Hello,

We are a school robotics team and need a wheeled ball-handling robot for this season's FIRST competition. It gathers foam balls from a carpet and shoots them into a high goal. We build one a year, ourselves, and use it to try out controls afterwards.

The balls are 178 mm across and weigh 180 g. The robot must carry ten, and pick up any ball in a strip 400 mm wide while it drives. The goal's centre is 2.6 m above the carpet. We want to score from 3 m away and fire all ten within ten seconds. No ball may leave faster than 12 m/s. A green lamp marks the goal, and the robot should aim by it.

It should reach 3 m/s and turn on the spot. Other robots will ram it. If its outputs are cut at full speed, it must stay on its wheels. It needs a main stop button that is reachable from outside.

The rules allow 711 x 965 mm in plan, 1,524 mm in height without the flag, and 54.4 kg without the battery. The flag comes on an 8 mm staff, and its tip may stand at 1,815 mm. The battery is a sealed 12 V, 18 Ah unit, 181 x 76 x 167 mm and 6 kg. We must be able to change it without tools. Motors and control units come from the competition's approved list. Our number must show on both sides and the rear.

Two students carry the robot. Apart from the kit we are given, parts and material must stay under $3,500.

Our shop can saw, turn, mill, weld, bend and print. Firms nearby do casting, moulding, laser cutting, gear cutting, heat treatment and circuit boards.

Regards,
The build team

---

**What the game asks**

Loaded, the robot weighs 54.4 + 6 + 1.8 = 62.2 kg, or 610 N. A low launcher releases the ball about 0.46 m up, so the ball must climb 2.14 m in 3 m. At 45 degrees that takes v = √(9.81 × 3² / (3 − 2.14)) = 10.1 m/s before air drag. Drag starts at about ½ × 1.2 × 0.5 × 0.0249 × 10.1² = 0.76 N, 43% of the ball's weight, so staying under the cap of 12 isn't shown. The hard limits are plan size and mass.

**Design decisions**

1. **Turning on the spot: six wheels, each side driven as one.** With four wheels, all the weight scrubs sideways 252 mm from the middle. At a friction of 1 that is 610 × 0.252 = 154 N m. Over the 796 mm track and a 50 mm wheel radius it needs 9.7 N m a side, nearly all of the 10 N m that the motors can sustain. A middle axle carries a third of the weight and hardly scrubs, so the need falls to 6.5 N m. Steered wheels would add pivots and motors.

2. **Drive: two 12 V motors a side, geared 8 to 1.** The stages are 48/17 and 51/18. From 5,300 rpm the 100 mm wheels turn at 660 rpm, or 3.5 m/s unloaded. At 3 m/s each side still has 35 × (1 − 3/3.46) = 4.65 N m, which is 186 N at the carpet for both sides. At stall the last gear carries 35/0.0319 = 1.1 kN on 12 mm of face. That is about 240 MPa at the root of the 18-tooth gear, so the gears are 42CrMo4. Chains link the axles.

3. **Light axles.** With the whole robot on one wheel, the axle bends between its bearings by 610 × 0.077 × 53.5/130.5 = 19 N m. A 13 mm circle fits under the keyseat, which gives about 89 MPa. 7075-T6 yields at about 500 MPa, but chain pull, drive torque and the keyseat's notch must still be added. Six axles save about 1 kg against steel.

4. **Frame: bolted 25 mm T-slot bar.** Welded tube needs a jig and fixes every position. In the slots the axle hangers and gearboxes slide to tighten the chains, and plates fix wherever the one robot turns out to need them. Stock bar also serves the budget.

5. **Off the carpet.** A foam-covered roller 440 mm long has its underside 163 mm up, so it pinches a ball by 15 mm. Its surface runs at 7 m/s unloaded, twice the driving speed. The side plates' noses stand 6 mm ahead of it and take a blow. The plates butt on the cross rails behind.

6. **Up the tower: one belt against a fixed clear wall.** The gap is 158 mm, a 20 mm squeeze, and balls roll up at half the belt's 1.7 m/s. A second belt and two roller tubes would weigh 1.06 + 2 × 0.47 = 2.0 kg before plugs and bearings. The wall weighs 1.6 kg and needs no drive. Even ten balls ask only 17.7/2 × 0.034 = 0.3 N m of the 2.5 N m available, before friction. A slanting fence moves the balls to one side.

7. **Over the top.** The lift lets go of a ball at the wall's edge, so a 40 mm kicker, turned from the top roller by a crossed round belt, takes over. It rolls the ball along a curved hood with a 16 mm squeeze. The round belt slips when the queue is full. The kicker's shaft is 20 x 4 mm tube, 0.16 kg lighter than solid bar, which makes up for the skids' weight.

8. **The queue: a wire arch.** An open bin needs something to put the balls in single file. In the arch they already are, and gravity feeds them. Four rails leave a bore of 188 mm, 5 mm clear all round. Seven balls lie in the arch, one at the kicker and two in the lift. The rails are 10 x 1.5 mm 6061-T4 tube, which bends well.

9. **One ball at a time.** Two rockers stop the lowest ball and, as they sink, raise rear fingers in front of the next. The seven balls' full weight at the front finger's tip is 12.4 N × 0.082 m = 1.0 N m. Six balls at the longer rear finger make 10.6 N × 0.126 m = 1.3 N m, against 2.5 N m from the worm gear motor. The worm holds without current.

10. **The shot: a 200 mm flywheel over a fixed ramp.** A turret would add a ring bearing and a motor, and the base can already turn to aim. A ball rolling on the ramp leaves at half the rim speed: at 2,100 rpm, π × 0.2 × 35/2 = 11 m/s, and an estimated 10.3 m/s after slip. That is too little against drag, so the wheel must run faster. The aluminium rim alone stores ½ × 0.0041 × 220² = 99 J, ten times the ball's 9.5 J of forward motion. Unloaded, the wheel reaches 2,650 rpm, which could throw at 13.9 m/s. A sensor therefore reads the holes in its web, and the controller must hold the speed.

11. **Aiming.** A camera sits over the launcher under an upturned snack tub. At one robot a year a moulded dome would cost a tool.

12. **Staying upright.** With the centre of mass an estimated 410 mm up, the wheels lift at 9.81 × 252/410 = 6 m/s². The controller ramps the drive to 3 m/s². The drive motors' speed controllers are set to coast, because shorted motors could throw the robot over when its outputs are cut. On its wheels alone, the tall robot would turn about an end axle, 50 mm up, and tip at arctan(252/360) = 35 degrees. Four nylon skids near the base's corners, 10 mm clear of the carpet, therefore catch it. It then turns about their rounded edges, 341 mm from the middle and 14 mm up, which raises the angle to arctan(341/396) = 41 degrees. With their screws they weigh 0.16 kg. They don't replace coasting: locked wheels could brake at 9.8 m/s² at a friction of 1. The robot already leans 7 degrees when the skids touch, so 9.81 × tan(41° − 7°) = 6.6 m/s² is enough to tip it.

13. **Power and leads.** The battery feeds a pull-apart connector, a 120 A breaker whose red button stands above the rails, and a breaker panel. Main leads are 6 AWG, and the drive, lift, pickup and flywheel motors have 10 AWG. Nylon clips, screwed into the bars' slots, hold the long runs. The lift motor's pair climbs a tower post.

**Making one robot**

- Bars: sawn, drilled, counterbored and tapped M6 in the core.
- Flat plates: laser cut, with bearing seats bored afterwards. Most pieces need no tool of their own.
- Wheel hubs, flywheel, plugs, shafts, skids: turned, and keyed where a key carries the torque.
- Gears: turned and hobbed.
- Wall and hood: 2 mm polycarbonate, formed to their curves. Panels: 1.5 mm, flat.
- Arch: bent tube, TIG welded on a jig.
- Bought: motors, bearings, chains, sprockets, belts, couplings, fasteners, electrics.

**Assembly and service**

1. Slide the slot nuts into the bars, then screw the base together with its skids and stand the tower on it.
2. Fit the wall, the pickup unit, the top roller and the kicker. Close the belts.
3. Build the axles and gearboxes on the bench, hang them in, and close the chains.
4. Fit the launcher and camera, then the floor, electrics, deck and main breaker.
5. Hang the arch and add the hood.
6. Lay the wires, then fit the battery, panels and flag.

Two jack screws tension the lift belt. Each gearbox comes out through a notch in the floor.

**Check against the brief**

- Plan 711 x 965 mm: met, 709 x 952 mm over screw heads, noses and lift motor. Only 2 mm is left along the direction of travel, so the finished robot must be measured.
- Height 1,524 mm: met, 1,516 mm. Flag tip: met, 1,815 mm.
- Mass 54.4 kg: to be tested. The estimate is 54.3 kg, a margin smaller than the doubt in the bought units' weights. They must be weighed before metal is cut.
- Ten balls: met. 400 mm strip: met for any ball that lies wholly within it, with a 440 mm roller and 523 mm between its plates. Picking up at full speed is to be tested.
- Scoring from 3 m, the 12 m/s cap, ten balls in ten seconds, aiming by the lamp: to be tested. First the flight must be worked out with drag and topspin. If the speed sensor fails, the controller must cut the flywheel.
- 3 m/s: met, with 186 N against about 62.2 × 3² / (2 × 4) = 70 N of drag. Turning on the spot: met at a friction of 1, with 6.5 of 10 N m a side.
- Ramming: to be tested.
- Staying upright when cut off: to be tested. The price of coasting is an estimated 4 m to roll to rest. For control trials with people about, the controller therefore holds the drive's outputs to 40%, which gives 0.4 × 3.46 = 1.4 m/s unloaded, and a timed run must show no more than 1.5 m/s, from which the same drag stops the robot in about 4 × (1.5/3)² = 1 m.
- Stop button: met, 23 mm above the rails.
- Approved motors and control units: to be tested, each against the competition's list.
- 12 V supply: met. Battery change: met, with two wing nuts and a hand-pulled plug.
- Carrying by two: to be tested, and open. Even without the battery each lifts 54.3 / 2 = 27 kg, above NIOSH's 23 kg. We must ask you for more carriers or a cart.
- Number on three sides: met, with plates taped to the panels.
- $3,500: not costed. A priced parts list must come before any order. Stock bar, flat laser-cut parts and the snack tub serve it.

Still open: two balls that come up abreast can wedge at the fence, and the lift must be reversed to free them. The fence must be reshaped to part them. The tall tower lets the robot tip at about 41 degrees, even with its skids, so the ram it can take must be worked out. The wheels have no encoders, which control trials by distance or wheel speed will need.

design.py (build123d, millimetres) builds the pieces and their assembly, and ends with product, the parts list, where each made piece names the folder of its shop programs. Its other words: bodies: what moves as one, the first standing still; joins: how the copies of a body hold; joints: a tree, each at 0 in the pose drawn; flexible: thin and springy; couples: gears, screws, belts and cables; rolls: how it runs on the floor; cables: drawn only; order: each copy with the way it comes from, and how far; show: about six seconds of the product at work; along: threaded on before the wire is fixed; prop: only held or worked on; yearly: how many are made in a year; spec: the ratings, loads, sizes and flows of such a product; drives: what moves each axis; tools: tool points with their payload. Part 1 of 4:

FILE: design.py
import math
from collections import defaultdict
from contextlib import contextmanager

from build123d import *


# ---------------------------------------------------------------- sizes
# The robot drives along x, gathers at +x and shoots toward +y. "Near" is -y, its right side.

# T-slot bar, 25 series; its slot takes drop-in nuts of size 6
BAR = 25
HALF = BAR / 2
SLOT_W, SLOT_LIP, SLOT_ROOM, SLOT_DEEP, SLOT_FLOOR = 6.5, 1.8, 16.4, 8.1, 6.4
BAR_CORE, BAR_THREAD = 5, 18
CUBE_WALL, CUBE_BORE = 3.5, 11
NUT_L, NUT_END, NUT_W, NUT_T, NUT_BEVEL, NUT_RIB, NUT_GRIP = 17, 6, 10.6, 5, 1.8, (5.9, 0.9), 4
NUT_BALL, NUT_BALL_AT = 3, (8.9, 0, -4.7)
CLIP_D, CLIP_W, CLIP_T, CLIP_FOOT, CLIP_REACH = 8, 10, 1.2, 2.6, 12  # nylon P-clip
CLEAR = {3: 3.4, 4: 4.5, 5: 5.5, 6: 6.6}  # clearance holes, by thread
PITCH = {3: 0.5, 4: 0.7, 5: 0.8, 6: 1}
HEAD_HOLE = 11  # sinks a frame screw's head to the slot's floor, where the bar is solid

# Base
BASE_X, BASE_Y = 345, 470  # half sizes
LOW_Z, TOP_Z = 82.5, 302.5  # middles of the lower and upper rails
END_X, SIDE_Y = BASE_X - HALF, BASE_Y - HALF
BASE_TOP = TOP_Z + HALF
SKID_Y, SKID_Z, SKID_ROUND = 380, 10, 4  # skids under the end rails catch the robot when it rocks
SKID_L = LOW_Z - HALF - SKID_Z
INNER_Y = 315
CROSS_X = 62.5
FLOOR_T, FLOOR_Y = 3, 295
FLOOR_WINDOWS = [(-10, CROSS_X + BAR, 20, 258), (-83, -54, 22, 268), (-200, -130, 20, 75), (-200, -130, -75, -20), (-248, -218, -90, 90),
    (-314, -262, 256, 283), (-314, -262, -283, -256)]  # from and to in x and y; they save weight
FLOOR_TOP = LOW_Z + HALF + FLOOR_T
PANEL_T, PANEL_LAP, PANEL_EAR, SIGN_T = 1.5, 3, 22, 1
NUMBER_PLATE, SPONSOR_PLATE, NAME_PLATE = (240, 134), (110, 134), (290, 60)
SIGN_Z = 205

# Tower
FRONT_X, REAR_X = 112.5, 319  # posts
NEAR_Y, FAR_Y = -INNER_Y, 245
TOWER_Y, TOWER_W = (NEAR_Y + FAR_Y) / 2, FAR_Y - NEAR_Y - BAR
FRONT_TOP, REAR_TOP = 1385, 1274.5
FRONT_RUNGS, REAR_RUNGS, SIDE_RUNGS = (418, 685, 1065, 1273), (600, 1180), (785, 1045, 1245)
STRAP_Z, TOWER_PANEL_Z, TOWER_PANEL_SCREW_Z = (545, 705), (378, 1190), (389, 640, 900, 1150)
CLEAT_Z = (930, 982)
GREY_BOARD, GREY_Z, GREY_T = (FAR_Y - NEAR_Y + BAR, 84), (418, 548), 2
WALL_T, WALL_W, WALL_SCREW_Y = 2, 516, 235
WALL_X = FRONT_X + HALF + WALL_T
SENSOR_EYE, SENSOR_SCREW, SENSOR_HIGH = (12, 22), (0, -8), 35
ENTRY_SENSOR_X, FULL_SENSOR_Y, SHOT_SENSOR_Z = 194, -168, 490
SCOOP_R, SCOOP_ANGLE = REAR_X - WALL_X, 70
HOOP_TOP, HOOP_FOOT, HOOP_T, HOOP_R, HOOP_SCREW_Z = 1516, 1345, 4, 6, (1354, 1373)
FLAG_Y, SOCKET_D, SOCKET_Z, SOCKET_DEEP, STAFF_D = NEAR_Y - HALF - 11, 14, (1270, HOOP_TOP), 60, 8
FLAG_TOP, FLAG_HOIST, FLAG_FLY, FLAG_TURN = 1815, 262, 135, 233

# Bearings F6902, keys DIN 6885 and standoffs
SHAFT_D, JOURNAL_D, HUB_SEAT_D, SHOULDER_D = 15, 15.01, 14.97, 19  # journals m5; bought hubs slide onto a hub seat
BEARING_D, BEARING_W, BEARING_FLANGE_D, BEARING_FLANGE = 28, 7, 30.2, 1.5
BEARING_SEAT, SLIP_SEAT = BEARING_D - 0.02, BEARING_D + 0.01  # N7; H7 where the frame sets the distance between the plates
END_FLOAT = 0.3  # between each flange and its plate, in the slip seats
OUTPUT_BEARING_D, OUTPUT_BEARING_W, SNAP_RING_D, SNAP_RING_T, SNAP_RING_AT = 35, 11, 39.7, 1.1, 3.2  # 6202 with a snap ring, beside the drive sprocket
OUTPUT_SEAT = OUTPUT_BEARING_D - 0.02  # N7
SEATS = (BEARING_SEAT, SLIP_SEAT, OUTPUT_SEAT)
KEY, KEY_DEEP, KEY_TOP, LONG_KEY_L, KEY_L, SHORT_KEY_L = 5, 3, 9.8, 25, 20, 12  # the keyways' corner radius of 0.2 is left off
PLATE_T, STANDOFF_D, STANDOFF_THREAD = 6, 12, 12
LEAD_IN, BORE_LEAD, CENTRE_HOLE = 0.5, 0.4, 2.5

# Wheels and chains
CHAIN_PITCH, ROLLER_D, SPROCKET_TEETH = 9.525, 6.35, 15  # chain 06B
SPROCKET_T, SPROCKET_L, SPROCKET_HUB, SPROCKET_OD, SPROCKET_SCREW = 5.3, 25, 34, 49.7, 11
AXLE_LINKS, DRIVE_LINKS, DRIVE_ANGLE = 68, 40, 48
WHEELBASE = (AXLE_LINKS - SPROCKET_TEETH) / 2 * CHAIN_PITCH
DRIVE_REACH = (DRIVE_LINKS - SPROCKET_TEETH) / 2 * CHAIN_PITCH
WHEEL_D, WHEEL_W, TREAD_T, GLUE_GAP = 100, 45, 8, 0.05
TREAD_SCREW_L, TREAD_SINK, BUTT = 14, 3, 270  # M4 screws hold both ends of each tread, their heads drawn into the rubber
WHEEL_SCREWS = [(BUTT + side * 14, z) for side in (-1, 1) for z in (15, 30)]  # angle, and place across the rim
AXLE_Z = WHEEL_D / 2
AXLE_D, AXLE_BODY_D, AXLE_KEY_TOP, AXLE_SPACER_D = 16, 15.95, 10.3, 20  # hubs and sprockets pass clear over the journals
HUB_DISH_D, HUB_DISH, HUB_HOLES, HUB_HOLE_D, HUB_HOLE_R = 78, 9, 6, 23, 25.5
HANGER_W, HANGER_L, HANGER_FOOT, HANGER_R, HANGER_SCREW = 16, 76, 10, 19, 29
HANGER_DROP = LOW_Z - HALF - AXLE_Z
STACK_IN, STACK_OUT = INNER_Y + HANGER_W / 2 + BEARING_FLANGE, SIDE_Y - HANGER_W / 2 - BEARING_FLANGE
SHORT_SPACER = 10
CHAIN_A = STACK_IN + SHORT_SPACER + SPROCKET_T / 2
CHAIN_B = CHAIN_A + SPROCKET_L
WHEEL_Y = STACK_IN + SHORT_SPACER + 2 * SPROCKET_L - HUB_DISH  # the wheel's inner edge
LONG_SPACER = STACK_OUT - (WHEEL_Y + WHEEL_W - HUB_DISH) - 0.2
AXLE_IN, AXLE_OUT = INNER_Y - HANGER_W / 2, SIDE_Y + HANGER_W / 2
AXLE_KEYS = (CHAIN_A + 9.85, CHAIN_B + 9.85, WHEEL_Y + WHEEL_W / 2)

# Drive gearbox, 8 : 1, and the CIM motor
MODULE, BACKLASH = 1.25, 0.1
MOTOR_TEETH, FIRST_TEETH, CLUSTER_TEETH, SECOND_TEETH = 17, 48, 18, 51
FIRST_CENTRES, SECOND_CENTRES = MODULE * (MOTOR_TEETH + FIRST_TEETH) / 2, MODULE * (CLUSTER_TEETH + SECOND_TEETH) / 2
GEARBOX_X = -WHEELBASE + DRIVE_REACH * math.cos(math.radians(DRIVE_ANGLE))
GEARBOX_Z = AXLE_Z + DRIVE_REACH * math.sin(math.radians(DRIVE_ANGLE))  # the output shaft
GEARBOX_GAP = 48
GEARBOX_OUT = INNER_Y - HALF - PLATE_T  # the plates' inner faces
GEARBOX_IN = GEARBOX_OUT - GEARBOX_GAP
GEARBOX_POSTS = [(u * 42, -12) for u in (-1, 1)] + [(u * 24, 84) for u in (-1, 1)]
GEARBOX_SCREWS = [(u * 45, LOW_Z - GEARBOX_Z) for u in (-1, 1)] + [(u * 26, TOP_Z - GEARBOX_Z) for u in (-1, 1)]
GEARBOX_DOWELS, DOWEL_D, DOWEL_TIGHT, DOWEL_SLIP = [(u * 44, 6) for u in (-1, 1)], 6, 5.98, 6.02  # they line up the two plates' seats
FIRST_SEAT, GEAR_BOSS, SECOND_FACE = 13, 1.5, 12
SECOND_SEAT = GEARBOX_GAP - BEARING_FLANGE - SNAP_RING_AT - FIRST_SEAT - 1.2
PINION_FACE, PINION_HUB_D, PINION_HUB = 12, 18, 9
CIM_D, CIM_L, CIM_PILOT, CIM_SHAFT, CIM_OUT, CIM_SCREWS, CIM_KEY = 64, 110, 19.05, 8, 30, 50.8, 2
CIM_THREAD, CIM_PITCH, CIM_SCREW_L = 4.83, 0.794, 12.7  # 10-32 UNF x 1/2

# Pickup and lift
LIFT_Z = 1335
PICKUP_Z, IDLER_Z = 198, 272
ROLLER_OD, ROLLER_WALL, ROLLER_L, SLEEVE_D = 65, 2, 440, 70
CROWN, CROWN_L = 0.4, 90  # the tubes taper toward their ends, which keeps the belt in the middle
PLUG_D, PLUG_L, PLUG_FLANGE, PLUG_TIGHT, PLUG_HOLLOW = 61.4, 15, 3, 0.09, (50, 12)
ROLLER_SPAN = TOWER_W - 2 * (PLATE_T + END_FLOAT + BEARING_FLANGE)
NECK_D, PLUG_NECK = 19.97, (ROLLER_SPAN - ROLLER_L) / 2 - PLUG_FLANGE
STUB_D, STUB_SEAT_D, STUB_L, STUB_KEY, STUB_KEY_DEEP, STUB_KEY_L = 12, 11.98, 35, 4, 2.5, 16
BELT_W, BELT_T = 460, 1.5
BELT_GUIDE = (6, 4)  # a strip inside each edge runs beside the rollers' ends, and takes the fence's side thrust
LACING_Z, LACING = 950, (16, 0.6)
JACK_L = 35
MOTOR_REACH, MOTOR_PLATE_T, MOTOR_POST_R = 66, 4, 30
MOTOR_POSTS = [(MOTOR_POST_R * math.cos(math.radians(a)), MOTOR_POST_R * math.sin(math.radians(a))) for a in (30, 150, 270)]
GEARMOTOR_D, GEARMOTOR_BOX, GEARMOTOR_L, GEARMOTOR_PILOT, GEARMOTOR_OUT, GEARMOTOR_SCREWS = 46, 42, 105, 22, 28, 35
COUPLING_D, COUPLING_L, COUPLING_HUB, COUPLING_KEY_TOP, COUPLING_GAP = 34.5, 50, 19, 7.8, 7  # jaw coupling L070
TIE_D, TIE_ANGLES = 12, (32, 85)  # the scoop is screwed to two bars
TIE_R = SCOOP_R + WALL_T + TIE_D / 2
TIE_BARS = [(-TIE_R * math.sin(math.radians(a)), -TIE_R * math.cos(math.radians(a))) for a in TIE_ANGLES]
PICKUP_NOSE = 41  # the plates' noses meet a wall before the roller and the belt do
PICKUP_SCREWS = [(x - REAR_X, z - PICKUP_Z) for x, z in ((135, LOW_Z), (290, LOW_Z), (200, TOP_Z), (FRONT_X, 360), (REAR_X, 360))]
LIFT_SCREWS = [(0, -130), (0, -100)]

# Kicker and hood: the top roller hands each ball to the kicker, which rolls it along the hood into the arch
KICKER_Z, KICKER_BAR, KICKER_BORE = 1320, 20, 12  # the shaft is turned from 20 x 4 tube
KICKER_D, KICKER_W, KICKER_GAP = 40, 40, 38  # two sleeves, one each side of the inner rail
KICKER_SCREWS = [(0, -28.5), (32, SIDE_RUNGS[-1] - KICKER_Z)]
CORD_D, CORD_Y, ROLLER_PULLEY, KICKER_PULLEY = 5, 215, 65, 45  # crossed round belt, which slips behind a full arch
GROOVED_W, GROOVED_HUB_D, GROOVED_HUB = 10, 32, 10
LANE_W, CHEEK_T, CHEEK_FOOT = 186, 3, (44, 140, -35)  # two clear cheeks lead the ball to the mouth
HOOD_W, HOOD_T, HOOD_R, HOOD_FROM, HOOD_ANGLE, HOOD_TAIL, HOOD_STRAP_W = 250, 2, 182, 85, 50, 55, 20
HOOD_SCREW_TURNS = (5, 25, 45)  # from the hood's upper edge
RIB_T, RIB_DEEP, RIB_FOOT, RIB_SCREWS, CHEEK_SCREW_ANGLES = 8, 12, 146, [(0, 155), (0, 173)], (70, 48)

# Arch: the line of the balls' centres, from the mouth down to the last ring
BALL_D = 178
TUBE_D, TUBE_WALL = 10, 1.5
CAGE_R = 99  # to the middle of each rail
MOUTH_Y, MOUTH_Z = NEAR_Y + HALF + HOOP_T + CHEEK_T + LANE_W / 2, HOOP_TOP - HOOP_T - TUBE_D / 2 - CAGE_R
CHUTE_X = -222
ARCH_PATH = [(FRONT_X + HALF, MOUTH_Y, MOUTH_Z), (5, MOUTH_Y, MOUTH_Z), (-85, -222, 1316), (-165, -220, 1110), (CHUTE_X, -138, 850), (CHUTE_X, -45, 628),
    (CHUTE_X, 70, 539)]
ARCH_RADII = [160, 190, 700, 700, 380]
RINGS = [(2, 70), (3, 177), (4, 122), (5, 132)]  # on which straight, and how far from its corner
TAB, TAB_HOLE, TAB_SEAT = (50, 25, 4), 14, -12
STAY_Y, FENCE_X = -45, 205
FENCE_LINE = [(205, FRONT_RUNGS[0]), (70, 600), (35, 920), (-106, FRONT_RUNGS[-1])]
ARCH_POST_Y, ARCH_POST_TOP, ARCH_POST_SCREW = 0, 452, 427

# Launcher
LAUNCH_X = 2 * CHUTE_X + END_X  # the inner post; the outer one stands on the rear rail
LAUNCH_Y, LAUNCH_TOP = 190, 686
CHUTE_W = LAUNCH_X + END_X - BAR
FLY_Y, FLY_Z, FLY_D, FLY_W = 260, 580, 200, 50
FLY_RIM_D, FLY_WEB, FLY_HOLES, FLY_HOLE_D, FLY_HOLE_R = 170, 16, 6, 40, 52
FLY_TREAD_SCREWS = [(a + side * 6, z) for a in (BUTT, BUTT - 180) for side in (-1, 1) for z in (10, 40)]  # those opposite the butt balance the wheel
FLY_SCREWS = [(LAUNCH_Y - FLY_Y, -10), (LAUNCH_Y - FLY_Y, 55), (25, LAUNCH_TOP - HALF - FLY_Z)]
SHOT_SQUEEZE = 30
RAMP_R, RAMP_T, RAMP_FROM, RAMP_TO, RAMP_SIDE_T = FLY_D / 2 + BALL_D - SHOT_SQUEEZE, 2, -50, 45, 3
RAMP_SCREWS = [(60, TOP_Z), (270, TOP_Z), (LAUNCH_Y, 355), (LAUNCH_Y, 380)]
BELT_PITCH, BELT_TEETH, TOOTHED_W, SMALL_PULLEY, BIG_PULLEY, PULLEY_L = 5, 90, 15, 16, 32, 24  # HTD 5M
FLY_CENTRES, FLY_MOTOR_TURN = 164.5, 263.5
FLY_MOTOR = (FLY_Y + FLY_CENTRES * math.cos(math.radians(FLY_MOTOR_TURN)), FLY_Z + FLY_CENTRES * math.sin(math.radians(FLY_MOTOR_TURN)))
FLY_MOTOR_SCREWS = [(LAUNCH_Y - FLY_MOTOR[0], v) for v in (-45, 45)]
# Escapement: the rockers' front fingers stop the lowest ball 28 clear of the flywheel. As they sink through the ramp's floor it rolls
# free into the wheel, and their rear fingers rise in front of the next ball, which moves up when they swing back.
FEED_Y, FEED_Z, FEED_SWING = 25, 440, 72
ROCKER_X, ROCKER_T, ROCKER_W, ROCKER_HUB_D = 22, 4, 12, 34  # one each side of the arch's post
FRONT_FINGER, REAR_FINGER = [(76, 36)], [(58, 240), (120, 208), (120, 188)]  # radius and angle of each corner
RAMP_SLOT_W, RAMP_SLOT_ANGLE = 8, 11
FEED_SHAFT_D, FEED_SHAFT_L, FEED_BORE = 20, 174, 22
MAGNET_D, MAGNET_T, ANGLE_SENSOR = 6, 3, (36, 56, (0, 22))
WORM_SHAFT, WORM_OUT, WORM_PILOT, WORM_SCREW_R = 10, 36, 18, 27
TACHO, TACHO_T, TACHO_SCREWS, TACHO_REACH = (44, 26), 1.6, 34, 57
CAP_T, CAP_Y, CAP_SCREW_Y = 3, (LAUNCH_Y - HALF, 320), (222, 300)
TUB_Y, TUB_D, TUB_H, TUB_NECK, LID_D, LID_H, LID_T = 245, 200, 314, 120, 126, 22, 2
NECK_BEAD, GROMMET_D = [(0, 4), (0.5, 7), (0.5, 9), (0, 10)], 12  # the lid snaps over this bead
CAMERA_SCREWS, CAMERA_TILT, CAMERA_FOOT, CAMERA_WIRE = 36, 30, 45, (42, 0)

# Electrics: length, width, and the two screws
BATTERY, BATTERY_AT = (76, 181, 167), (-20, -174)
BRACKET_T, BRACKET_R, BRACKET_FOOT = 2, 3, 22
HOLDER_T, HOLDER_R, STUD_L = 3, 5, 15  # the battery's strap and stops
PAD, PAD_SQUEEZE = (66, 30, 3), 1
VICTOR, VICTOR_X, VICTOR_STEP = (54, 68, (20, 28)), -290, 72
VICTOR_WINDOW = (24, 19)  # half sizes; the floor is open under each one
BREAKER_PANEL, BREAKER_PANEL_AT = (90, 190, (0, 88)), (-165, 0)
RELAY, RELAY_AT = (40, 64, (0, 27)), (-40, 70)
BACKUP, BACKUP_AT = (50, 84, (0, 37)), (-25, 200)
DECK_X, DECK_Y, DECK_T, DECK_HEIGHT = (-92, 45), (-80, 295), 3, 100
DECK_POSTS = [(x, y) for x in (-80, 33) for y in (-32, 283)]
CONTROLLER, CONTROLLER_AT = (125, 176, (0, 82)), (-23, 184)
MAIN_BREAKER, MAIN_BREAKER_AT = (48, 84, (16, 35)), (-284, -245)  # at the frame's edge, with its button above the rails
BREAKER_PLATE, BREAKER_PLATE_T = (-BASE_X, -250, NEAR_Y - HALF, -195), 3
BREAKER_PLATE_SCREWS = [(-END_X, -215), (-END_X, -280), (-268, NEAR_Y)]
BOOT_D, BOOT_H, BOOT_BORE, BOOT_SPOUT = 15, 19, 7.7, (12, 20, 11)  # it is stretched over the stud
RADIO, RADIO_AT, RADIO_PORT = (50, 104, (0, 47)), (-55, 34), (24, 0, 13)
DSUB_HOOD, DSUB_SHELL, CONTROLLER_PORT = (31, 15, 42), (17, 8, 6), (0, -62)  # DE-9
ADAPTER, ADAPTER_AT, ADAPTER_HIGH = (26, 40, (0, 15)), (15, 73), 16
CONNECTOR, CONNECTOR_AT, CONNECTOR_HIGH, CONNECTOR_TONGUE = (41, 36, (9, 0)), (-43.5, -59), 16, (5, 32, 12)  # each half of the SB50
EAR_T = 4
TERMINAL, PWM_SOCKET, PANEL_BLOCK, PANEL_STEP, PANEL_STUDS = (21.5, 10, 18), (-8, 27, 12), (86, 160, 22), 17, ((32, -30, 36), (32, -70, 36))
MAIN_STUDS, HEADER, TACHO_PLUG = (20, 22, 38), (45, 31), 8

X, Y, Z = Vector(1, 0, 0), Vector(0, 1, 0), Vector(0, 0, 1)
UP = (Align.CENTER, Align.CENTER, Align.MIN)
DOWN = (Align.CENTER, Align.CENTER, Align.MAX)


# ---------------------------------------------------------------- ways of shaping
def polar(r, angle):
    return r * math.cos(math.radians(angle)), r * math.sin(math.radians(angle))


def sized(points, d):
    return [(u, v, d) for u, v in points]


def rectangle(u0, u1, v0, v1):
    return [(u0, v0), (u1, v0), (u1, v1), (u0, v1)]


def symmetric(half):
    """An outline from its right half, given from the bottom up."""
    return half + [(-u, v) for u, v in reversed(half)]


def lead_in(d, *levels):
    """Chamfers the mouths of the bores of this diameter; levels: only those at these heights."""
    mouths = [e for e in edges().filter_by(GeomType.CIRCLE) if abs(2 * e.radius - d) < 0.001 and (not levels or any(abs(e.arc_center.Z - z) < 0.001
        for z in levels))]
    if mouths:
        chamfer(mouths, BORE_LEAD)


def flat_plate(outline, thick, holes=(), windows=(), corner=4):
    """A plate on z = 0 with rounded corners. holes: (u, v, d); windows: outlines. Bearing seats get a lead-in on both faces."""
    with BuildPart() as plate:
        with BuildSketch() as face:
            Polygon(*outline, align=None)
            for window in windows:
                Polygon(*window, align=None, mode=Mode.SUBTRACT)
            fillet(face.vertices(), corner)
            for u, v, d in holes:
                with Locations((u, v)):
                    Circle(d / 2, mode=Mode.SUBTRACT)
        extrude(amount=thick)
        for seat in SEATS:
            lead_in(seat)
    return plate.part


def strip_planes(runs, thick):
    """The underside at the start of each run of a folded strip. A run is a length, or (angle, inside radius); a positive angle folds up."""
    planes = [Plane.XY]
    for run in runs:
        p = planes[-1]
        if isinstance(run, tuple):
            centre = p.origin + p.z_dir * (run[1] + thick if run[0] > 0 else -run[1])
            turn = Axis((0, 0, 0), -Y)
            planes.append(Plane(centre + (p.origin - centre).rotate(turn, run[0]), p.x_dir.rotate(turn, run[0]), p.z_dir.rotate(turn, run[0])))
        else:
            planes.append(Plane(p.origin + p.x_dir * run, p.x_dir, p.z_dir))
    return planes


def on_strip(runs, thick, k, along):
    """The underside's place so far along run k; along a curved run, in degrees."""
    part = (math.copysign(along, runs[k][0]), runs[k][1]) if isinstance(runs[k], tuple) else along
    return strip_planes(runs[:k] + [part], thick)[-1].location


def folded_strip(runs, width, thick, holes=()):
    """A strip that starts along +x. holes: (run, along it, across, d)."""
    planes = strip_planes(runs, thick)
    with BuildPart() as strip:
        for run, p in zip(runs, planes):
            with BuildSketch(Plane(p.origin + p.z_dir * thick / 2, Y, p.x_dir)):
                Rectangle(width, thick)
            if isinstance(run, tuple):
                centre = p.origin + p.z_dir * (run[1] + thick if run[0] > 0 else -run[1])
                revolve(axis=Axis(centre, -Y if run[0] > 0 else Y), revolution_arc=abs(run[0]))
            else:
                extrude(amount=run)
        for k, u, v, d in holes:
            with Locations(on_strip(runs, thick, k, u) * Pos(0, v, thick / 2)):
                Cylinder(d / 2, thick + 1, mode=Mode.SUBTRACT)
    return strip.part


def half_section(steps, bore=0, lead=LEAD_IN):
    """Half the section of a turned piece. steps: (diameter, length) from z = 0 up; outer edges are chamfered, as far as their step is high."""
    points, z = [(bore / 2, 0)], 0
    for k, (d, length) in enumerate(steps):
        before, after = steps[k - 1][0] if k else 0, steps[k + 1][0] if k + 1 < len(steps) else 0
        first, last = [min(lead, (d - other) / 2) for other in (before, after)]
        points += [(d / 2 - first, z), (d / 2, z + first)] if first > 0.1 else [(d / 2, z)]
        z += length
        points += [(d / 2, z - last), (d / 2 - last, z)] if last > 0.1 else [(d / 2, z)]
    points.append((bore / 2, z))
    return [p for p, following in zip(points, points[1:] + points[:1]) if math.dist(p, following) > 0.001]


def section_of(points):
    with BuildSketch(Plane.XZ) as section:
        Polygon(*points, align=None)
    return section.sketch


def cut_keyseat(z, length, d=SHAFT_D, width=KEY, deep=KEY_DEEP):
    with Locations(Plane((d / 2 - deep, 0, z), Z, X).location):
        add(Solid.extrude(key_outline(length, width), Z * (deep + 1)), mode=Mode.SUBTRACT)


def key_outline(length, width):
    with BuildSketch(mode=Mode.PRIVATE) as outline:
        SlotOverall(length, width)
    return outline.face()


def cut_keyed_bore(d=SHAFT_D, width=KEY, top=KEY_TOP):
    Cylinder(d / 2, 200, mode=Mode.SUBTRACT)
    lead_in(d)
    Box(top, width, 200, align=(Align.MIN, Align.CENTER, Align.CENTER), mode=Mode.SUBTRACT)


def cut_side_hole(z, d):
    with Locations(Plane((0, 0, z), Z, X).location):
        Cylinder(d / 2, 40, align=UP, mode=Mode.SUBTRACT)


def cut_radial_holes(places, r, d, depth):
    """Holes toward the z axis, from the radius r. places: (angle, z)."""
    with Locations(*[Rot(0, 0, angle) * Plane((r, 0, z), Z, X).location for angle, z in places]):
        Cylinder(d / 2, depth, align=DOWN, mode=Mode.SUBTRACT)


def cut_end_threads(length):
    """An M5 hole in each end of a round bar."""
    for end in (Location(), Location((0, 0, length), (180, 0, 0))):
        with Locations(end):
            Cylinder(2.5, STANDOFF_THREAD, align=UP, mode=Mode.SUBTRACT)
            Cylinder(2.1, STANDOFF_THREAD + 4, align=UP, mode=Mode.SUBTRACT)


def gear_outline(teeth):
    """Involute teeth of 20 degrees; one points along +x."""
    pitch = MODULE * teeth / 2
    base, root, tip = pitch * math.cos(math.radians(20)), pitch - 1.25 * MODULE, pitch + MODULE
    involute = lambda r: math.degrees(math.tan(math.acos(min(base / r, 1))) - math.acos(min(base / r, 1)))
    half = lambda r: 90 / teeth - math.degrees(BACKLASH / 2 / pitch) + involute(pitch) - involute(r)
    start = max(base, root)
    with BuildSketch() as outline:
        with BuildLine():
            for k in range(teeth):
                a = 360 * k / teeth
                for side in (-1, 1):
                    ThreePointArc(*[polar(r, a + side * half(r)) for r in (start, (start + tip) / 2, tip)])
                    if start > root:
                        Line(polar(root, a + side * half(root)), polar(start, a + side * half(start)))
                Line(polar(tip, a - half(tip)), polar(tip, a + half(tip)))
                Line(polar(root, a + half(root)), polar(root, a + 360 / teeth - half(root)))
        make_face()
    return outline.sketch


def bent_line(points, radii):
    """Straights and arcs through the corners of a polyline."""
    points, edges = [Vector(p) for p in points], []
    start = points[0]
    for before, corner, after, r in zip(points, points[1:], points[2:], radii):
        a, b = (corner - before).normalized(), (after - corner).normalized()
        reach = r * math.tan(math.radians(a.get_angle(b) / 2))
        edges += [Edge.make_line(start, corner - a * reach), Edge.make_tangent_arc(corner - a * reach, a, corner + b * reach)]
        start = corner + b * reach
    return Wire(edges + [Edge.make_line(start, points[-1])])


def bent_tube(points, radii):
    """A bent tube that starts at its own origin."""
    path = bent_line([Vector(p) - Vector(points[0]) for p in points], radii)
    with BuildPart() as tube:
        with BuildSketch(Plane(path @ 0, z_dir=path % 0)):
            Circle(TUBE_D / 2)
            Circle(TUBE_D / 2 - TUBE_WALL, mode=Mode.SUBTRACT)
        sweep(path=path)
    return tube.part


# ---------------------------------------------------------------- T-slot bars
def bar_outline():
    side = [(SLOT_W / 2, HALF), (SLOT_W / 2, HALF - SLOT_LIP), (SLOT_ROOM / 2, HALF - SLOT_LIP),
        (SLOT_ROOM / 2, HALF - SLOT_DEEP + (SLOT_ROOM - SLOT_FLOOR) / 2), (SLOT_FLOOR / 2, HALF - SLOT_DEEP)]
    side = [(HALF - 1, HALF)] + side + [(-u, v) for u, v in reversed(side)] + [(1 - HALF, HALF)]
    return [p for c, s in ((1, 0), (0, 1), (-1, 0), (0, -1)) for p in [(u * c - v * s, u * s + v * c) for u, v in side]]


def bar(start, end, tapped, *rows):
    """Where a bar begins and ends along its axis, and which ends are tapped M6. rows: a face, by the bar's own x and y, and where frame screws enter it."""
    return {"start": start, "length": end - start, "tapped": tapped, "screws": [(face, at - start) for face, *places in rows for at in places]}


INSIDE_X, INSIDE_Y, INSIDE_RAILS = BASE_X - BAR, BASE_Y - BAR, INNER_Y - HALF
STUB_RAIL_L = INSIDE_Y - INNER_Y - HALF
BARS = {
    "Side rail": bar(-INSIDE_X, INSIDE_X, (0, 1)),
    "Rear rail": bar(-INSIDE_Y, INSIDE_Y, (0, 1), (X, -INNER_Y, ARCH_POST_Y, INNER_Y), (-Y, LAUNCH_Y), (Y, -SKID_Y, SKID_Y)),
    "Corner post": bar(LOW_Z + HALF, TOP_Z - HALF, (0, 1)),
    "Stub rail": bar(-INSIDE_Y, -INSIDE_Y + STUB_RAIL_L, (0, 1), (Y, -SKID_Y)),
    "Front rail": bar(FAR_Y + HALF, INSIDE_Y, (0, 1), (-X, INNER_Y), (Y, SKID_Y)),
    "Near inner rail": bar(-INSIDE_X, BASE_X, (0,), (-X, LAUNCH_X, CROSS_X), (X, END_X), (-Y, FRONT_X, REAR_X)),
    "Far inner rail": bar(-INSIDE_X, INSIDE_X, (0, 1), (X, LAUNCH_X, CROSS_X)),
    "Tower sill": bar(CROSS_X + HALF, BASE_X, (0,), (-X, END_X), (-Y, FRONT_X, REAR_X)),
    "Cross rail": bar(-INSIDE_RAILS, INSIDE_RAILS, (0, 1), (-X, ARCH_POST_Y), (X, FAR_Y), (-Y, LAUNCH_Y)),
    "Floor rail": bar(-INSIDE_X, CROSS_X - HALF, (0, 1)),
    "Chute rail": bar(-INSIDE_X, LAUNCH_X - HALF, (0, 1), (-Y, CHUTE_X)),
    "Arch post": bar(BASE_TOP, ARCH_POST_TOP, (0,)),
    "Launcher post": bar(BASE_TOP, LAUNCH_TOP, (0,), (-Y, LAUNCH_TOP - HALF)),
    "Near front post": bar(BASE_TOP, FRONT_TOP, (0,), (-X, *SIDE_RUNGS), (-Y, *FRONT_RUNGS)),
    "Far front post": bar(BASE_TOP, FRONT_TOP, (0,), (-X, *SIDE_RUNGS), (Y, *FRONT_RUNGS)),
    "Near rear post": bar(BASE_TOP, REAR_TOP, (0, 1), (X, *SIDE_RUNGS), (-Y, *REAR_RUNGS)),
    "Far rear post": bar(BASE_TOP, REAR_TOP, (0, 1), (X, *SIDE_RUNGS), (Y, *REAR_RUNGS)),
    "Tower rung": bar(NEAR_Y + HALF, FAR_Y - HALF, (0, 1)),
    "Side rung": bar(FRONT_X + HALF, REAR_X - HALF, (0, 1)),
}


def slot_bar(name):
    size = BARS[name]
    with BuildPart() as piece:
        with BuildSketch():
            Polygon(*bar_outline(), align=None)
            Circle(BAR_CORE / 2, mode=Mode.SUBTRACT)
        extrude(amount=size["length"])
        for end in size["tapped"]:
            with Locations((0, 0, end * size["length"])):
                Cylinder(3, 2 * BAR_THREAD, mode=Mode.SUBTRACT)
        for face, z in size["screws"]:
            with Locations(Plane(face * HALF + Z * z, z_dir=face).location):
                Cylinder(HEAD_HOLE / 2, SLOT_DEEP, align=DOWN, mode=Mode.SUBTRACT)
                Cylinder(CLEAR[6] / 2, BAR, align=DOWN, mode=Mode.SUBTRACT)
    return piece.part


def make_side_rail():
    return slot_bar("Side rail")


def make_rear_rail():
    return slot_bar("Rear rail")


def make_corner_post():
    return slot_bar("Corner post")


def make_stub_rail():
    return slot_bar("Stub rail")


def make_front_rail():
    return slot_bar("Front rail")


def make_near_inner_rail():
    return slot_bar("Near inner rail")


def make_far_inner_rail():
    return slot_bar("Far inner rail")


def make_tower_sill():
    return slot_bar("Tower sill")


def make_cross_rail():
    return slot_bar("Cross rail")


def make_floor_rail():
    return slot_bar("Floor rail")


def make_chute_rail():
    return slot_bar("Chute rail")


def make_arch_post():
    return slot_bar("Arch post")


def make_launcher_post():
    return slot_bar("Launcher post")


def make_near_front_post():
    return slot_bar("Near front post")


def make_far_front_post():
    return slot_bar("Far front post")


def make_near_rear_post():
    return slot_bar("Near rear post")


def make_far_rear_post():
    return slot_bar("Far rear post")


def make_tower_rung():
    return slot_bar("Tower rung")


def make_side_rung():
    return slot_bar("Side rung")


def make_skid():
    """Its rounded end lies on z = 0; a frame screw enters the other end."""
    with BuildPart() as skid:
        Cylinder(HALF, SKID_L, align=UP)
        fillet(skid.faces().sort_by(Axis.Z)[0].edges(), SKID_ROUND)
        with Locations((0, 0, SKID_L)):
            Cylinder(3, BAR_THREAD, align=DOWN, mode=Mode.SUBTRACT)
            Cylinder(BAR_CORE / 2, BAR_THREAD + 4, align=DOWN, mode=Mode.SUBTRACT)
    return skid.part


def make_corner_cube():
    with BuildPart() as cube:
        Box(BAR, BAR, BAR)
        chamfer(cube.edges(), 0.8)
        for way in (X, Y, Z):
            with Locations(Plane(way * (HALF - CUBE_WALL), z_dir=way).location):
                Cylinder(CUBE_BORE / 2, BAR, align=DOWN, mode=Mode.SUBTRACT)
                Cylinder(CLEAR[6] / 2, BAR, mode=Mode.SUBTRACT)
    return cube.part


# ---------------------------------------------------------------- standard parts
def make_slot_nut(d):
    """Its shoulders bear under the lips on z = 0, and its rib stands between them. A sprung ball keeps it in place."""
    side = [(NUT_W / 2 - NUT_BEVEL, -NUT_T), (NUT_W / 2, NUT_BEVEL - NUT_T), (NUT_W / 2, 0), (NUT_RIB[0] / 2, 0), (NUT_RIB[0] / 2, NUT_RIB[1])]
    with BuildPart() as nut:
        with BuildSketch(Plane.YZ.offset(-NUT_END)):
            Polygon(*symmetric(side), align=None)
        extrude(amount=NUT_L)
        with Locations(NUT_BALL_AT):
            Sphere(NUT_BALL / 2)
        Cylinder(d / 2, BAR, mode=Mode.SUBTRACT)
    return nut.part


CLIP_RISE = CLIP_D / 2 + CLIP_T


def make_cable_clip():
    """Drawn shut; the screw stands on the origin, and the cable runs along y."""
    with BuildPart() as clip:
        with BuildSketch(Plane.XZ):
            Polygon(*rectangle(-CLIP_W / 2, CLIP_REACH, 0, CLIP_FOOT), align=None)
            with Locations((CLIP_REACH, CLIP_RISE)):
                Circle(CLIP_RISE)
                Circle(CLIP_D / 2, mode=Mode.SUBTRACT)
        extrude(amount=CLIP_W / 2, both=True)
        Cylinder(2.2, BAR, mode=Mode.SUBTRACT)
    return clip.part


def make_stud(d):
    """A self-clinching stud; its flush head, which sinks into the sheet, is left off"""
    with BuildPart() as stud:
        Cylinder(d / 2, STUD_L, align=UP)
    return stud.part


def make_button_screw(d, length):
    head, high, key = {3: (5.7, 1.65, 2), 4: (7.6, 2.2, 2.5), CIM_THREAD: (9.2, 2.6, 3.175), 5: (9.5, 2.75, 3), 6: (10.5, 3.3, 4)}[d]
    with BuildPart() as screw:
        revolve(section_of([(0, -length), (d / 2, -length), (d / 2, 0), (head / 2, 0), (head / 2, 0.2 * high), (0.42 * head, 0.6 * high), (0.26 * head, high),
            (0, high)]), Axis.Z)
        with BuildSketch(Plane.XY.offset(high)):
            RegularPolygon(key / 2, 6, major_radius=False)
        extrude(amount=-0.6 * high, mode=Mode.SUBTRACT)
    return screw.part


def make_set_screw(d, length):
    with BuildPart() as screw:
        Cylinder(d / 2, length, align=DOWN)
        with BuildSketch():
            RegularPolygon(d / 4, 6, major_radius=False)
        extrude(amount=-2, mode=Mode.SUBTRACT)
    return screw.part


def make_nut(d, flats, high):
    with BuildPart() as nut:
        with BuildSketch():
            RegularPolygon(flats / 2, 6, major_radius=False)
            Circle(d / 2, mode=Mode.SUBTRACT)
        extrude(amount=high)
    return nut.part


def make_wing_nut():
    with BuildPart() as nut:
        Cone(5, 4, 6.5, align=UP)
        with BuildSketch(Plane.XZ):
            Polygon((4, 2.4), (12.5, 9), (12.5, 11.5), (8.5, 13), (3, 6), align=None)
            mirror(about=Plane.YZ)
        extrude(amount=1, both=True)
        Cylinder(2.5, BAR, mode=Mode.SUBTRACT)
    return nut.part


DOWEL_L = GEARBOX_GAP + 2 * PLATE_T


def make_dowel():
    with BuildPart() as dowel:
        revolve(section_of(half_section([(DOWEL_D, DOWEL_L)], lead=0.6)), Axis.Z)
    return dowel.part


SPRING_PIN_D = 3  # nominal diameter: that of the drilled hole
SPRING_PIN_L = 20  # length
SPRING_PIN_WALL = 0.6  # wall thickness
SPRING_PIN_CHAMFER = 0.6  # length of the tapered ends
SPRING_PIN_SLOT = 0.36  # slot width, fitted


def make_spring_pin_pin():
    with BuildPart() as pin:
        with Locations((0, 0, -SPRING_PIN_L / 2)):
            Cylinder(SPRING_PIN_D / 2, SPRING_PIN_L)
            chamfer(pin.edges().filter_by(GeomType.CIRCLE), SPRING_PIN_CHAMFER, 0.5 * SPRING_PIN_WALL)
            Cylinder(SPRING_PIN_D / 2 - SPRING_PIN_WALL, SPRING_PIN_L, mode=Mode.SUBTRACT)
        with Locations((0, -SPRING_PIN_D / 2, -SPRING_PIN_L / 2)):
            Box(SPRING_PIN_SLOT, SPRING_PIN_D, SPRING_PIN_L, mode=Mode.SUBTRACT)
    return pin.part


def make_magnet():
    with BuildPart() as magnet:
        Cylinder(MAGNET_D / 2, MAGNET_T, align=UP)
    return magnet.part


def make_jack_screw():
    with BuildPart() as screw:
        Cylinder(3, JACK_L, align=DOWN)
        with BuildSketch():
            RegularPolygon(5, 6, major_radius=False)
        extrude(amount=4)
    return screw.part


def make_key(length, width=KEY):
    with BuildPart() as key:
        extrude(key_outline(length, width), amount=width)
    return key.part


def make_bearing_inner_ring():
    with BuildPart() as ring:
        revolve(section_of(rectangle(SHAFT_D / 2, 9.6, BEARING_FLANGE - BEARING_W, BEARING_FLANGE)), Axis.Z)
    return ring.part


def make_bearing_outer_ring():
    """The flange lies on z = 0; the shields are sunk between the rings."""
    low, top = BEARING_FLANGE - BEARING_W, BEARING_FLANGE
    with BuildPart() as ring:
        revolve(section_of([(9.65, low + 0.3), (12, low + 0.3), (12, low), (BEARING_D / 2, low), (BEARING_D / 2, 0), (BEARING_FLANGE_D / 2, 0),
            (BEARING_FLANGE_D / 2, top), (12, top), (12, top - 0.3), (9.65, top - 0.3)]), Axis.Z)
    return ring.part


def make_output_bearing_inner_ring():
    with BuildPart() as ring:
        revolve(section_of(rectangle(SHAFT_D / 2, 10.7, SNAP_RING_AT - OUTPUT_BEARING_W, SNAP_RING_AT)), Axis.Z)
    return ring.part


def make_output_bearing_outer_ring():
    """The snap ring lies on z = 0; the shields are sunk between the rings."""
    low, top, r = SNAP_RING_AT - OUTPUT_BEARING_W, SNAP_RING_AT, OUTPUT_BEARING_D / 2
    with BuildPart() as ring:
        revolve(section_of([(10.75, low + 0.3), (15, low + 0.3), (15, low), (r, low), (r, 0), (SNAP_RING_D / 2, 0), (SNAP_RING_D / 2, SNAP_RING_T),
            (r, SNAP_RING_T), (r, top), (15, top), (15, top - 0.3), (10.75, top - 0.3)]), Axis.Z)
    return ring.part


SPROCKET_R = CHAIN_PITCH / 2 / math.sin(math.pi / SPROCKET_TEETH)


def make_sprocket(bore, key_top):
    """The teeth are centred on z = 0; a gap and the keyway point along +x."""
    seat = 0.51 * ROLLER_D
    with BuildPart() as sprocket:
        with BuildSketch(Plane.XY.offset(-SPROCKET_T / 2)):
            Circle(SPROCKET_OD / 2)
            with PolarLocations(SPROCKET_R, SPROCKET_TEETH):
                Circle(seat, mode=Mode.SUBTRACT)
                Polygon(polar(seat, -113), (4, -5), (4, 5), polar(seat, 113), align=None, mode=Mode.SUBTRACT)
        extrude(amount=SPROCKET_T)
        with Locations((0, 0, -SPROCKET_T / 2)):
            Cylinder(SPROCKET_HUB / 2, SPROCKET_L, align=UP)
        cut_keyed_bore(bore, KEY, key_top)
        cut_side_hole(SPROCKET_SCREW, 5)
    return sprocket.part


def roller_chain(links):
    """A closed chain round two equal sprockets, the first at the origin, the second along +x."""
    run, half = (links - SPROCKET_TEETH) / 2, SPROCKET_TEETH / 2

    def pin(s):
        if s >= run + half:
            u, v = pin(s - run - half)
            return run * CHAIN_PITCH - u, -v
        u, v = polar(SPROCKET_R, 90 - max(s - run, 0) * 360 / SPROCKET_TEETH)
        return min(s, run) * CHAIN_PITCH + u, v

    pins = [Vector(pin(s)) for s in range(links)]
    with BuildPart() as chain:
        with BuildSketch(Plane.XY.offset(2.86)):
            with Locations(*[Location((p + q) / 2, (0, 0, math.degrees(math.atan2(q.Y - p.Y, q.X - p.X)))) for p, q in zip(pins, pins[1:] + pins[:1])]):
                Rectangle(CHAIN_PITCH, 6.2)
            with Locations(*pins):
                Circle(4.13)
        extrude(amount=2.6)
        mirror(about=Plane.XY)
        with Locations(*pins):
            Cylinder(ROLLER_D / 2, 5.72)
    return chain.part


def make_axle_chain():
    return roller_chain(AXLE_LINKS)


def make_drive_chain():
    return roller_chain(DRIVE_LINKS)


CIM_HOLES = [(0, -CIM_SCREWS / 2), (0, CIM_SCREWS / 2)]


def make_cim_case():
    """The face lies on z = 0 with the two screws along y; the leads leave at the back."""
    r = CIM_D / 2
    with BuildPart() as case:
        revolve(section_of([(0, -CIM_L), (r - 3, -CIM_L), (r, 3 - CIM_L), (r, 9 - CIM_L), (r - 0.6, 9.5 - CIM_L), (r, 10 - CIM_L), (r, -10), (r - 0.6, -9.5),
            (r, -9), (r, -1), (r - 1, 0),
                            (CIM_PILOT / 2 - 0.025, 0), (CIM_PILOT / 2 - 0.025, 2.5), (CIM_SHAFT / 2 + 0.03, 2.5), (CIM_SHAFT / 2 + 0.03, -100), (0,
                                -100)]), Axis.Z)
        with Locations(*CIM_HOLES):
            Cylinder(CIM_THREAD / 2, 9, align=DOWN, mode=Mode.SUBTRACT)
    return case.part


CIM_KEY_Z, CIM_KEY_L = 18, 20


def make_cim_shaft():
    with BuildPart() as shaft:
        with Locations((0, 0, CIM_OUT)):
            Cylinder(CIM_SHAFT / 2, CIM_OUT + 99.9, align=DOWN)
        cut_keyseat(CIM_KEY_Z, CIM_KEY_L, CIM_SHAFT, CIM_KEY, 1.2)
    return shaft.part


def make_gear_motor_case():
    """A planetary gearbox with its face on z = 0, and the motor behind it."""
    r = GEARMOTOR_D / 2
    with BuildPart() as case:
        revolve(section_of([(0, -GEARMOTOR_L), (r - 5, -GEARMOTOR_L), (r - 5, 1 - GEARMOTOR_L), (r, 1 - GEARMOTOR_L), (r, 7 - GEARMOTOR_L),
            (r - 2, 7 - GEARMOTOR_L), (r - 2, -GEARMOTOR_BOX), (r, -GEARMOTOR_BOX), (r, 0),
                            (GEARMOTOR_PILOT / 2 - 0.1, 0), (GEARMOTOR_PILOT / 2 - 0.1, 3), (STUB_D / 2 + 0.03, 3), (STUB_D / 2 + 0.03, -25), (0,
                                -25)]), Axis.Z)
        with Locations((-GEARMOTOR_SCREWS / 2, 0), (GEARMOTOR_SCREWS / 2, 0)):
            Cylinder(2, 9, align=DOWN, mode=Mode.SUBTRACT)
    return case.part


COUPLING_SCREWS = (COUPLING_HUB / 2, COUPLING_L - COUPLING_HUB / 2)
GEARMOTOR_SEAT = (COUPLING_GAP + COUPLING_HUB / 2, STUB_KEY_L)


def make_gear_motor_shaft():
    with BuildPart() as shaft:
        with Locations((0, 0, GEARMOTOR_OUT)):
            Cylinder(STUB_SEAT_D / 2, GEARMOTOR_OUT + 24.9, align=DOWN)
        cut_keyseat(*GEARMOTOR_SEAT, STUB_D, STUB_KEY, STUB_KEY_DEEP)
    return shaft.part


def make_coupling():
    """Two keyed hubs and the spider between their jaws, as one piece"""
    with BuildPart() as coupling:
        revolve(section_of(half_section([(COUPLING_D, COUPLING_HUB), (COUPLING_D - 2, COUPLING_L - 2 * COUPLING_HUB), (COUPLING_D, COUPLING_HUB)])), Axis.Z)
        cut_keyed_bore(STUB_D, STUB_KEY, COUPLING_KEY_TOP)
        for z in COUPLING_SCREWS:
            cut_side_hole(z, 5)
    return coupling.part


WORM_SCREWS = [polar(WORM_SCREW_R, a) for a in (0, 120, 240)]


def make_worm_motor_case():
    """A window-lift motor: the wheel's housing has its face on z = 0, the can lies toward -x."""
    with BuildPart() as case:
        Cylinder(34, 28, align=DOWN)
        with Locations((10, 26, -21)):
            Cylinder(11, 48, rotation=(0, -90, 0), align=UP)
        with Locations((-38, 26, -21)):
            Cylinder(19, 80, rotation=(0, -90, 0), align=UP)
        Cylinder(WORM_PILOT / 2 - 0.1, 2.5, align=UP)
        Cylinder(WORM_SHAFT / 2 + 0.03, 44, mode=Mode.SUBTRACT)
        with Locations(*WORM_SCREWS):
            Cylinder(2.5, 9, align=DOWN, mode=Mode.SUBTRACT)
    return case.part


FEED_PIN_AT = 9  # from the feed shaft's end
WORM_PIN_Z = CHUTE_W + BEARING_FLANGE - BEARING_W - FEED_SHAFT_L + FEED_PIN_AT


def make_worm_motor_shaft():
    with BuildPart() as shaft:
        with Locations((0, 0, WORM_OUT)):
            Cylinder(WORM_SHAFT / 2, WORM_OUT + 21.9, align=DOWN)
        cut_radial_holes([(0, WORM_PIN_Z)], WORM_SHAFT / 2, SPRING_PIN_D, WORM_SHAFT)
    return shaft.part


def pulley_radius(teeth):
    return teeth * BELT_PITCH / (2 * math.pi) - 0.57


def toothed_pulley(teeth, hub, bore, key, key_top, screw):
    """The hub starts at z = 0; the teeth lie between two flanges above it."""
    r, face = pulley_radius(teeth), TOOTHED_W + 1
    with BuildPart() as pulley:
        Cylinder(hub / 2, PULLEY_L - face - 2, align=UP)
        with Locations((0, 0, PULLEY_L - face - 2), (0, 0, PULLEY_L - 1)):
            Cylinder(r + 3, 1, align=UP)
        with BuildSketch(Plane.XY.offset(PULLEY_L - face - 1)):
            Circle(r)
            with PolarLocations(r - 0.6, teeth):
                Circle(1.55, mode=Mode.SUBTRACT)
        extrude(amount=face)
        cut_keyed_bore(bore, key, key_top)
        cut_side_hole(3, screw)
    return pulley.part


def make_motor_pulley():
    return toothed_pulley(SMALL_PULLEY, 20, CIM_SHAFT, CIM_KEY, 5, 4)


def make_flywheel_pulley():
    return toothed_pulley(BIG_PULLEY, 32, SHAFT_D, KEY, KEY_TOP, 4)


def belt_loop(r1, r2, centres, width, thick):
    """A band round two wheels, the first at the origin, the second along +x."""
    a = math.degrees(math.asin((r1 - r2) / centres))
    with BuildPart() as belt:
        with BuildSketch():
            for more, mode in ((thick, Mode.ADD), (0, Mode.SUBTRACT)):
                (u1, v1), (u2, v2) = polar(r1 + more, 90 - a), polar(r2 + more, 90 - a)
                with BuildLine():
                    Line((u1, v1), (centres + u2, v2))
                    ThreePointArc((centres + u2, v2), (centres + r2 + more, 0), (centres + u2, -v2))
                    Line((centres + u2, -v2), (u1, -v1))
                    ThreePointArc((u1, -v1), (-r1 - more, 0), (u1, v1))
                make_face(mode=mode)
        extrude(amount=width / 2, both=True)
    return belt.part


def make_flywheel_belt():
    return belt_loop(pulley_radius(BIG_PULLEY), pulley_radius(SMALL_PULLEY), FLY_CENTRES, TOOTHED_W, 1.75)  # its teeth are left off


def make_lift_belt():
    r, centres, (wide, high) = ROLLER_OD / 2, LIFT_Z - IDLER_Z, BELT_GUIDE
    with BuildPart() as belt:
        add(belt_loop(r, r, centres, BELT_W, BELT_T))
        with Locations(*[(0, 0, side * (BELT_W - wide) / 2) for side in (-1, 1)]):
            add(belt_loop(r - high, r - high, centres, wide, high))
        with Locations((LACING_Z - IDLER_Z, -r - BELT_T)):
            Box(LACING[0], 2 * LACING[1], BELT_W)
    return belt.part


def make_grooved_pulley(pitch):
    """The groove is centred on z = 0, and the hub stands above it."""
    with BuildPart() as pulley:
        Cylinder(pitch / 2 + 1, GROOVED_W)
        Cylinder(GROOVED_HUB_D / 2, GROOVED_W / 2 + GROOVED_HUB, align=UP)
        with BuildSketch(Plane.XZ):
            with Locations((pitch / 2 + 0.55 * CORD_D, 0)):
                SlotOverall(2.1 * CORD_D, 1.1 * CORD_D)
        revolve(axis=Axis.Z, mode=Mode.SUBTRACT)
        Cylinder(KICKER_BAR / 2, 2 * BAR, mode=Mode.SUBTRACT)
        cut_side_hole((GROOVED_W + GROOVED_HUB) / 2, 5)
    return pulley.part


CORD_CENTRES, CORD_SLOPE = math.hypot(REAR_X - FRONT_X, LIFT_Z - KICKER_Z), math.degrees(math.atan2(LIFT_Z - KICKER_Z, REAR_X - FRONT_X))

def make_kicker_belt():
    """The kicker lies at the origin, the top roller along +x; the runs bow apart where they cross."""
    r1, r2 = KICKER_PULLEY / 2, ROLLER_PULLEY / 2
    a = math.degrees(math.asin((r1 + r2) / CORD_CENTRES))
    small = [Vector(polar(r1, s * (90 - a))) for s in (1, -1)]
    big = [Vector(polar(r2, s * (-90 - a))) + X * CORD_CENTRES for s in (1, -1)]
    with BuildPart() as belt:
        with BuildLine() as middle:
            for start, end, side in zip(small, big, (1, -1)):
                way = (end - start).normalized()
                Spline(start, Vector(CORD_CENTRES * r1 / (r1 + r2), 0, side * 0.52 * CORD_D), end, tangents=(way, way))
            ThreePointArc(small[0], (-r1, 0), small[1])
            ThreePointArc(big[0], (CORD_CENTRES + r2, 0), big[1])
        with BuildSketch(Plane(middle.wire() @ 0, z_dir=middle.wire() % 0)):
            Circle(CORD_D / 2)
        sweep(path=middle.wire())
    return belt.part


def make_ball():
    with BuildPart() as ball:
        Sphere(BALL_D / 2)
    return ball.part


LIFT_GAP = REAR_X - ROLLER_OD / 2 - BELT_T - WALL_X


def make_squeezed_ball():
    """A ball in the lift, between the wall and the belt."""
    with BuildPart() as ball:
        Sphere(BALL_D / 2)
        Box(LIFT_GAP, BALL_D + 2, BALL_D + 2, mode=Mode.INTERSECT)
    return ball.part


# ---------------------------------------------------------------- wheels
def make_axle_hanger():
    """The axle runs along z; the foot bears on the rail at y = HANGER_DROP."""
    with BuildPart() as hanger:
        with BuildSketch() as outline:
            Circle(HANGER_R)
            Rectangle(2 * HANGER_R, HANGER_DROP, align=(Align.CENTER, Align.MIN))
            with Locations((0, HANGER_DROP)):
                Rectangle(HANGER_L, HANGER_FOOT, align=(Align.CENTER, Align.MAX))
            fillet([v for v in outline.vertices() if abs(v.Y - HANGER_DROP + HANGER_FOOT) < 0.01 and abs(v.X) < HANGER_R + 1], 4.5)
            Circle(SLIP_SEAT / 2, mode=Mode.SUBTRACT)
        extrude(amount=-HANGER_W)
        lead_in(SLIP_SEAT, 0)
        with Locations(*[(u * HANGER_SCREW, HANGER_DROP, -HANGER_W / 2) for u in (-1, 1)]):
            Cylinder(CLEAR[6] / 2, 2 * HANGER_FOOT, rotation=(90, 0, 0), mode=Mode.SUBTRACT)
    return hanger.part


def keyed_shaft(steps, keys, centred=(), d=SHAFT_D):
    """A turned shaft with keyseats (middle, length) toward +x; centred: the ends (0, 1) that keep a centre hole."""
    with BuildPart() as shaft:
        revolve(section_of(half_section(steps)), Axis.Z)
        for end in centred:
            with Locations(Location((0, 0, end * sum(run for across, run in steps)), (180 * end, 0, 0))):
                Cone(CENTRE_HOLE * math.tan(math.radians(30)), 0, CENTRE_HOLE, align=UP, mode=Mode.SUBTRACT)
        for z, length in keys:
            cut_keyseat(z, length, d)
    return shaft.part


AXLE_JOURNAL = STACK_IN - AXLE_IN + 0.5
AXLE_STEPS = [(JOURNAL_D, AXLE_JOURNAL), (AXLE_BODY_D, AXLE_OUT - AXLE_IN - 2 * AXLE_JOURNAL), (JOURNAL_D, AXLE_JOURNAL)]
AXLE_SEATS = [(y - AXLE_IN, KEY_L) for y in AXLE_KEYS]


def make_axle():
    return keyed_shaft(AXLE_STEPS, AXLE_SEATS, d=AXLE_D)


AXLE_SPACER, SHAFT_SPACER, SPACER_LEAD = (AXLE_SPACER_D, AXLE_D + 0.25), (SHOULDER_D, SHAFT_D + 0.25), 0.3  # outside and bore


def spacer(length, d, bore):
    with BuildPart() as sleeve:
        revolve(section_of(half_section([(d, length)], bore, SPACER_LEAD)), Axis.Z)
        lead_in(bore)
    return sleeve.part


def make_short_spacer():
    return spacer(SHORT_SPACER, *AXLE_SPACER)


def make_sprocket_spacer():
    return spacer(SPROCKET_L, *AXLE_SPACER)


def make_long_spacer():
    return spacer(LONG_SPACER, *AXLE_SPACER)


HUB_BORE = SHAFT_D + 0.03
TREAD_THREAD = TREAD_SCREW_L - TREAD_T + TREAD_SINK + 3
HUB_D, FLY_HUB_D = WHEEL_D - 2 * (TREAD_T + GLUE_GAP), FLY_D - 2 * (TREAD_T + GLUE_GAP)


def dished_wheel(d, width, dish_d, dishes, holes, hole_d, hole_r, bore, key_top, screws):
    """A turned wheel, dished from below and from above, with a ring of holes in its web and tapped holes for the tread's screws."""
    with BuildPart() as wheel:
        revolve(section_of(half_section([(d, width)])), Axis.Z)
        for z, deep in zip((0, width), dishes):
            if deep:
                with Locations((0, 0, z)):
                    Cylinder(dish_d / 2, 2 * deep, mode=Mode.SUBTRACT)
        with PolarLocations(hole_r, holes, 180 / holes):
            Cylinder(hole_d / 2, width, align=UP, mode=Mode.SUBTRACT)
        cut_keyed_bore(bore, KEY, key_top)
        cut_radial_holes(screws, d / 2, 4, TREAD_THREAD)
        cut_radial_holes(screws, d / 2, 3.3, TREAD_THREAD + 3)
    return wheel.part


def make_wheel_hub():
    return dished_wheel(HUB_D, WHEEL_W, HUB_DISH_D, (HUB_DISH, HUB_DISH), HUB_HOLES, HUB_HOLE_D, HUB_HOLE_R, AXLE_D, AXLE_KEY_TOP, WHEEL_SCREWS)


def tread(d, width, screws):
    """A strip, glued round the rim and screwed down on both sides of its butt; the butt itself is left off"""
    with BuildPart() as band:
        revolve(section_of(rectangle(d / 2 - TREAD_T, d / 2, 0, width)), Axis.Z)
        cut_radial_holes(screws, d / 2, CLEAR[4], TREAD_T + 1)
    return band.part


def make_wheel_tread():
    return tread(WHEEL_D, WHEEL_W, WHEEL_SCREWS)


# ---------------------------------------------------------------- gearboxes
GEARBOX_SEATS = [(0, 0), (0, SECOND_CENTRES)]
GEARBOX_MOTORS = [(u * FIRST_CENTRES, SECOND_CENTRES) for u in (-1, 1)]
GEARBOX_MOTOR_SCREWS = [(u, v + side * CIM_SCREWS / 2) for u, v in GEARBOX_MOTORS for side in (-1, 1)]


def make_gearbox_outer_plate():
    """A key reaches each motor screw through it."""
    low, top = LOW_Z - HALF - GEARBOX_Z, BASE_TOP - GEARBOX_Z
    windows = [rectangle(-24, 24, 98, 150), rectangle(-32, 32, -58, -28)] + [rectangle(u, u + 20, 28, 58) for u in (-44, 24)]
    holes = [(*GEARBOX_SEATS[0], OUTPUT_SEAT), (*GEARBOX_SEATS[1], BEARING_SEAT)] + sized(GEARBOX_POSTS + GEARBOX_SCREWS, CLEAR[5])
    holes += sized(GEARBOX_DOWELS, DOWEL_SLIP) + sized(GEARBOX_MOTOR_SCREWS, 7)
    return flat_plate(symmetric([(56, low), (52, 66), (36, 98), (36, top)]), PLATE_T, holes, windows)


def make_gearbox_motor_plate():
    holes = sized(GEARBOX_SEATS, BEARING_SEAT) + sized(GEARBOX_MOTORS, CIM_PILOT) + sized(GEARBOX_POSTS + GEARBOX_MOTOR_SCREWS, CLEAR[5])
    return flat_plate(symmetric([(52, -22), (62, 30), (62, 70), (32, 94)]), PLATE_T, holes + sized(GEARBOX_DOWELS, DOWEL_TIGHT))


def tip_diameter(teeth):
    return MODULE * (teeth + 2)


PINION_BORE, PINION_KEY_TOP, PINION_SCREW_Z = CIM_SHAFT + 0.02, 5, PINION_FACE + PINION_HUB / 2
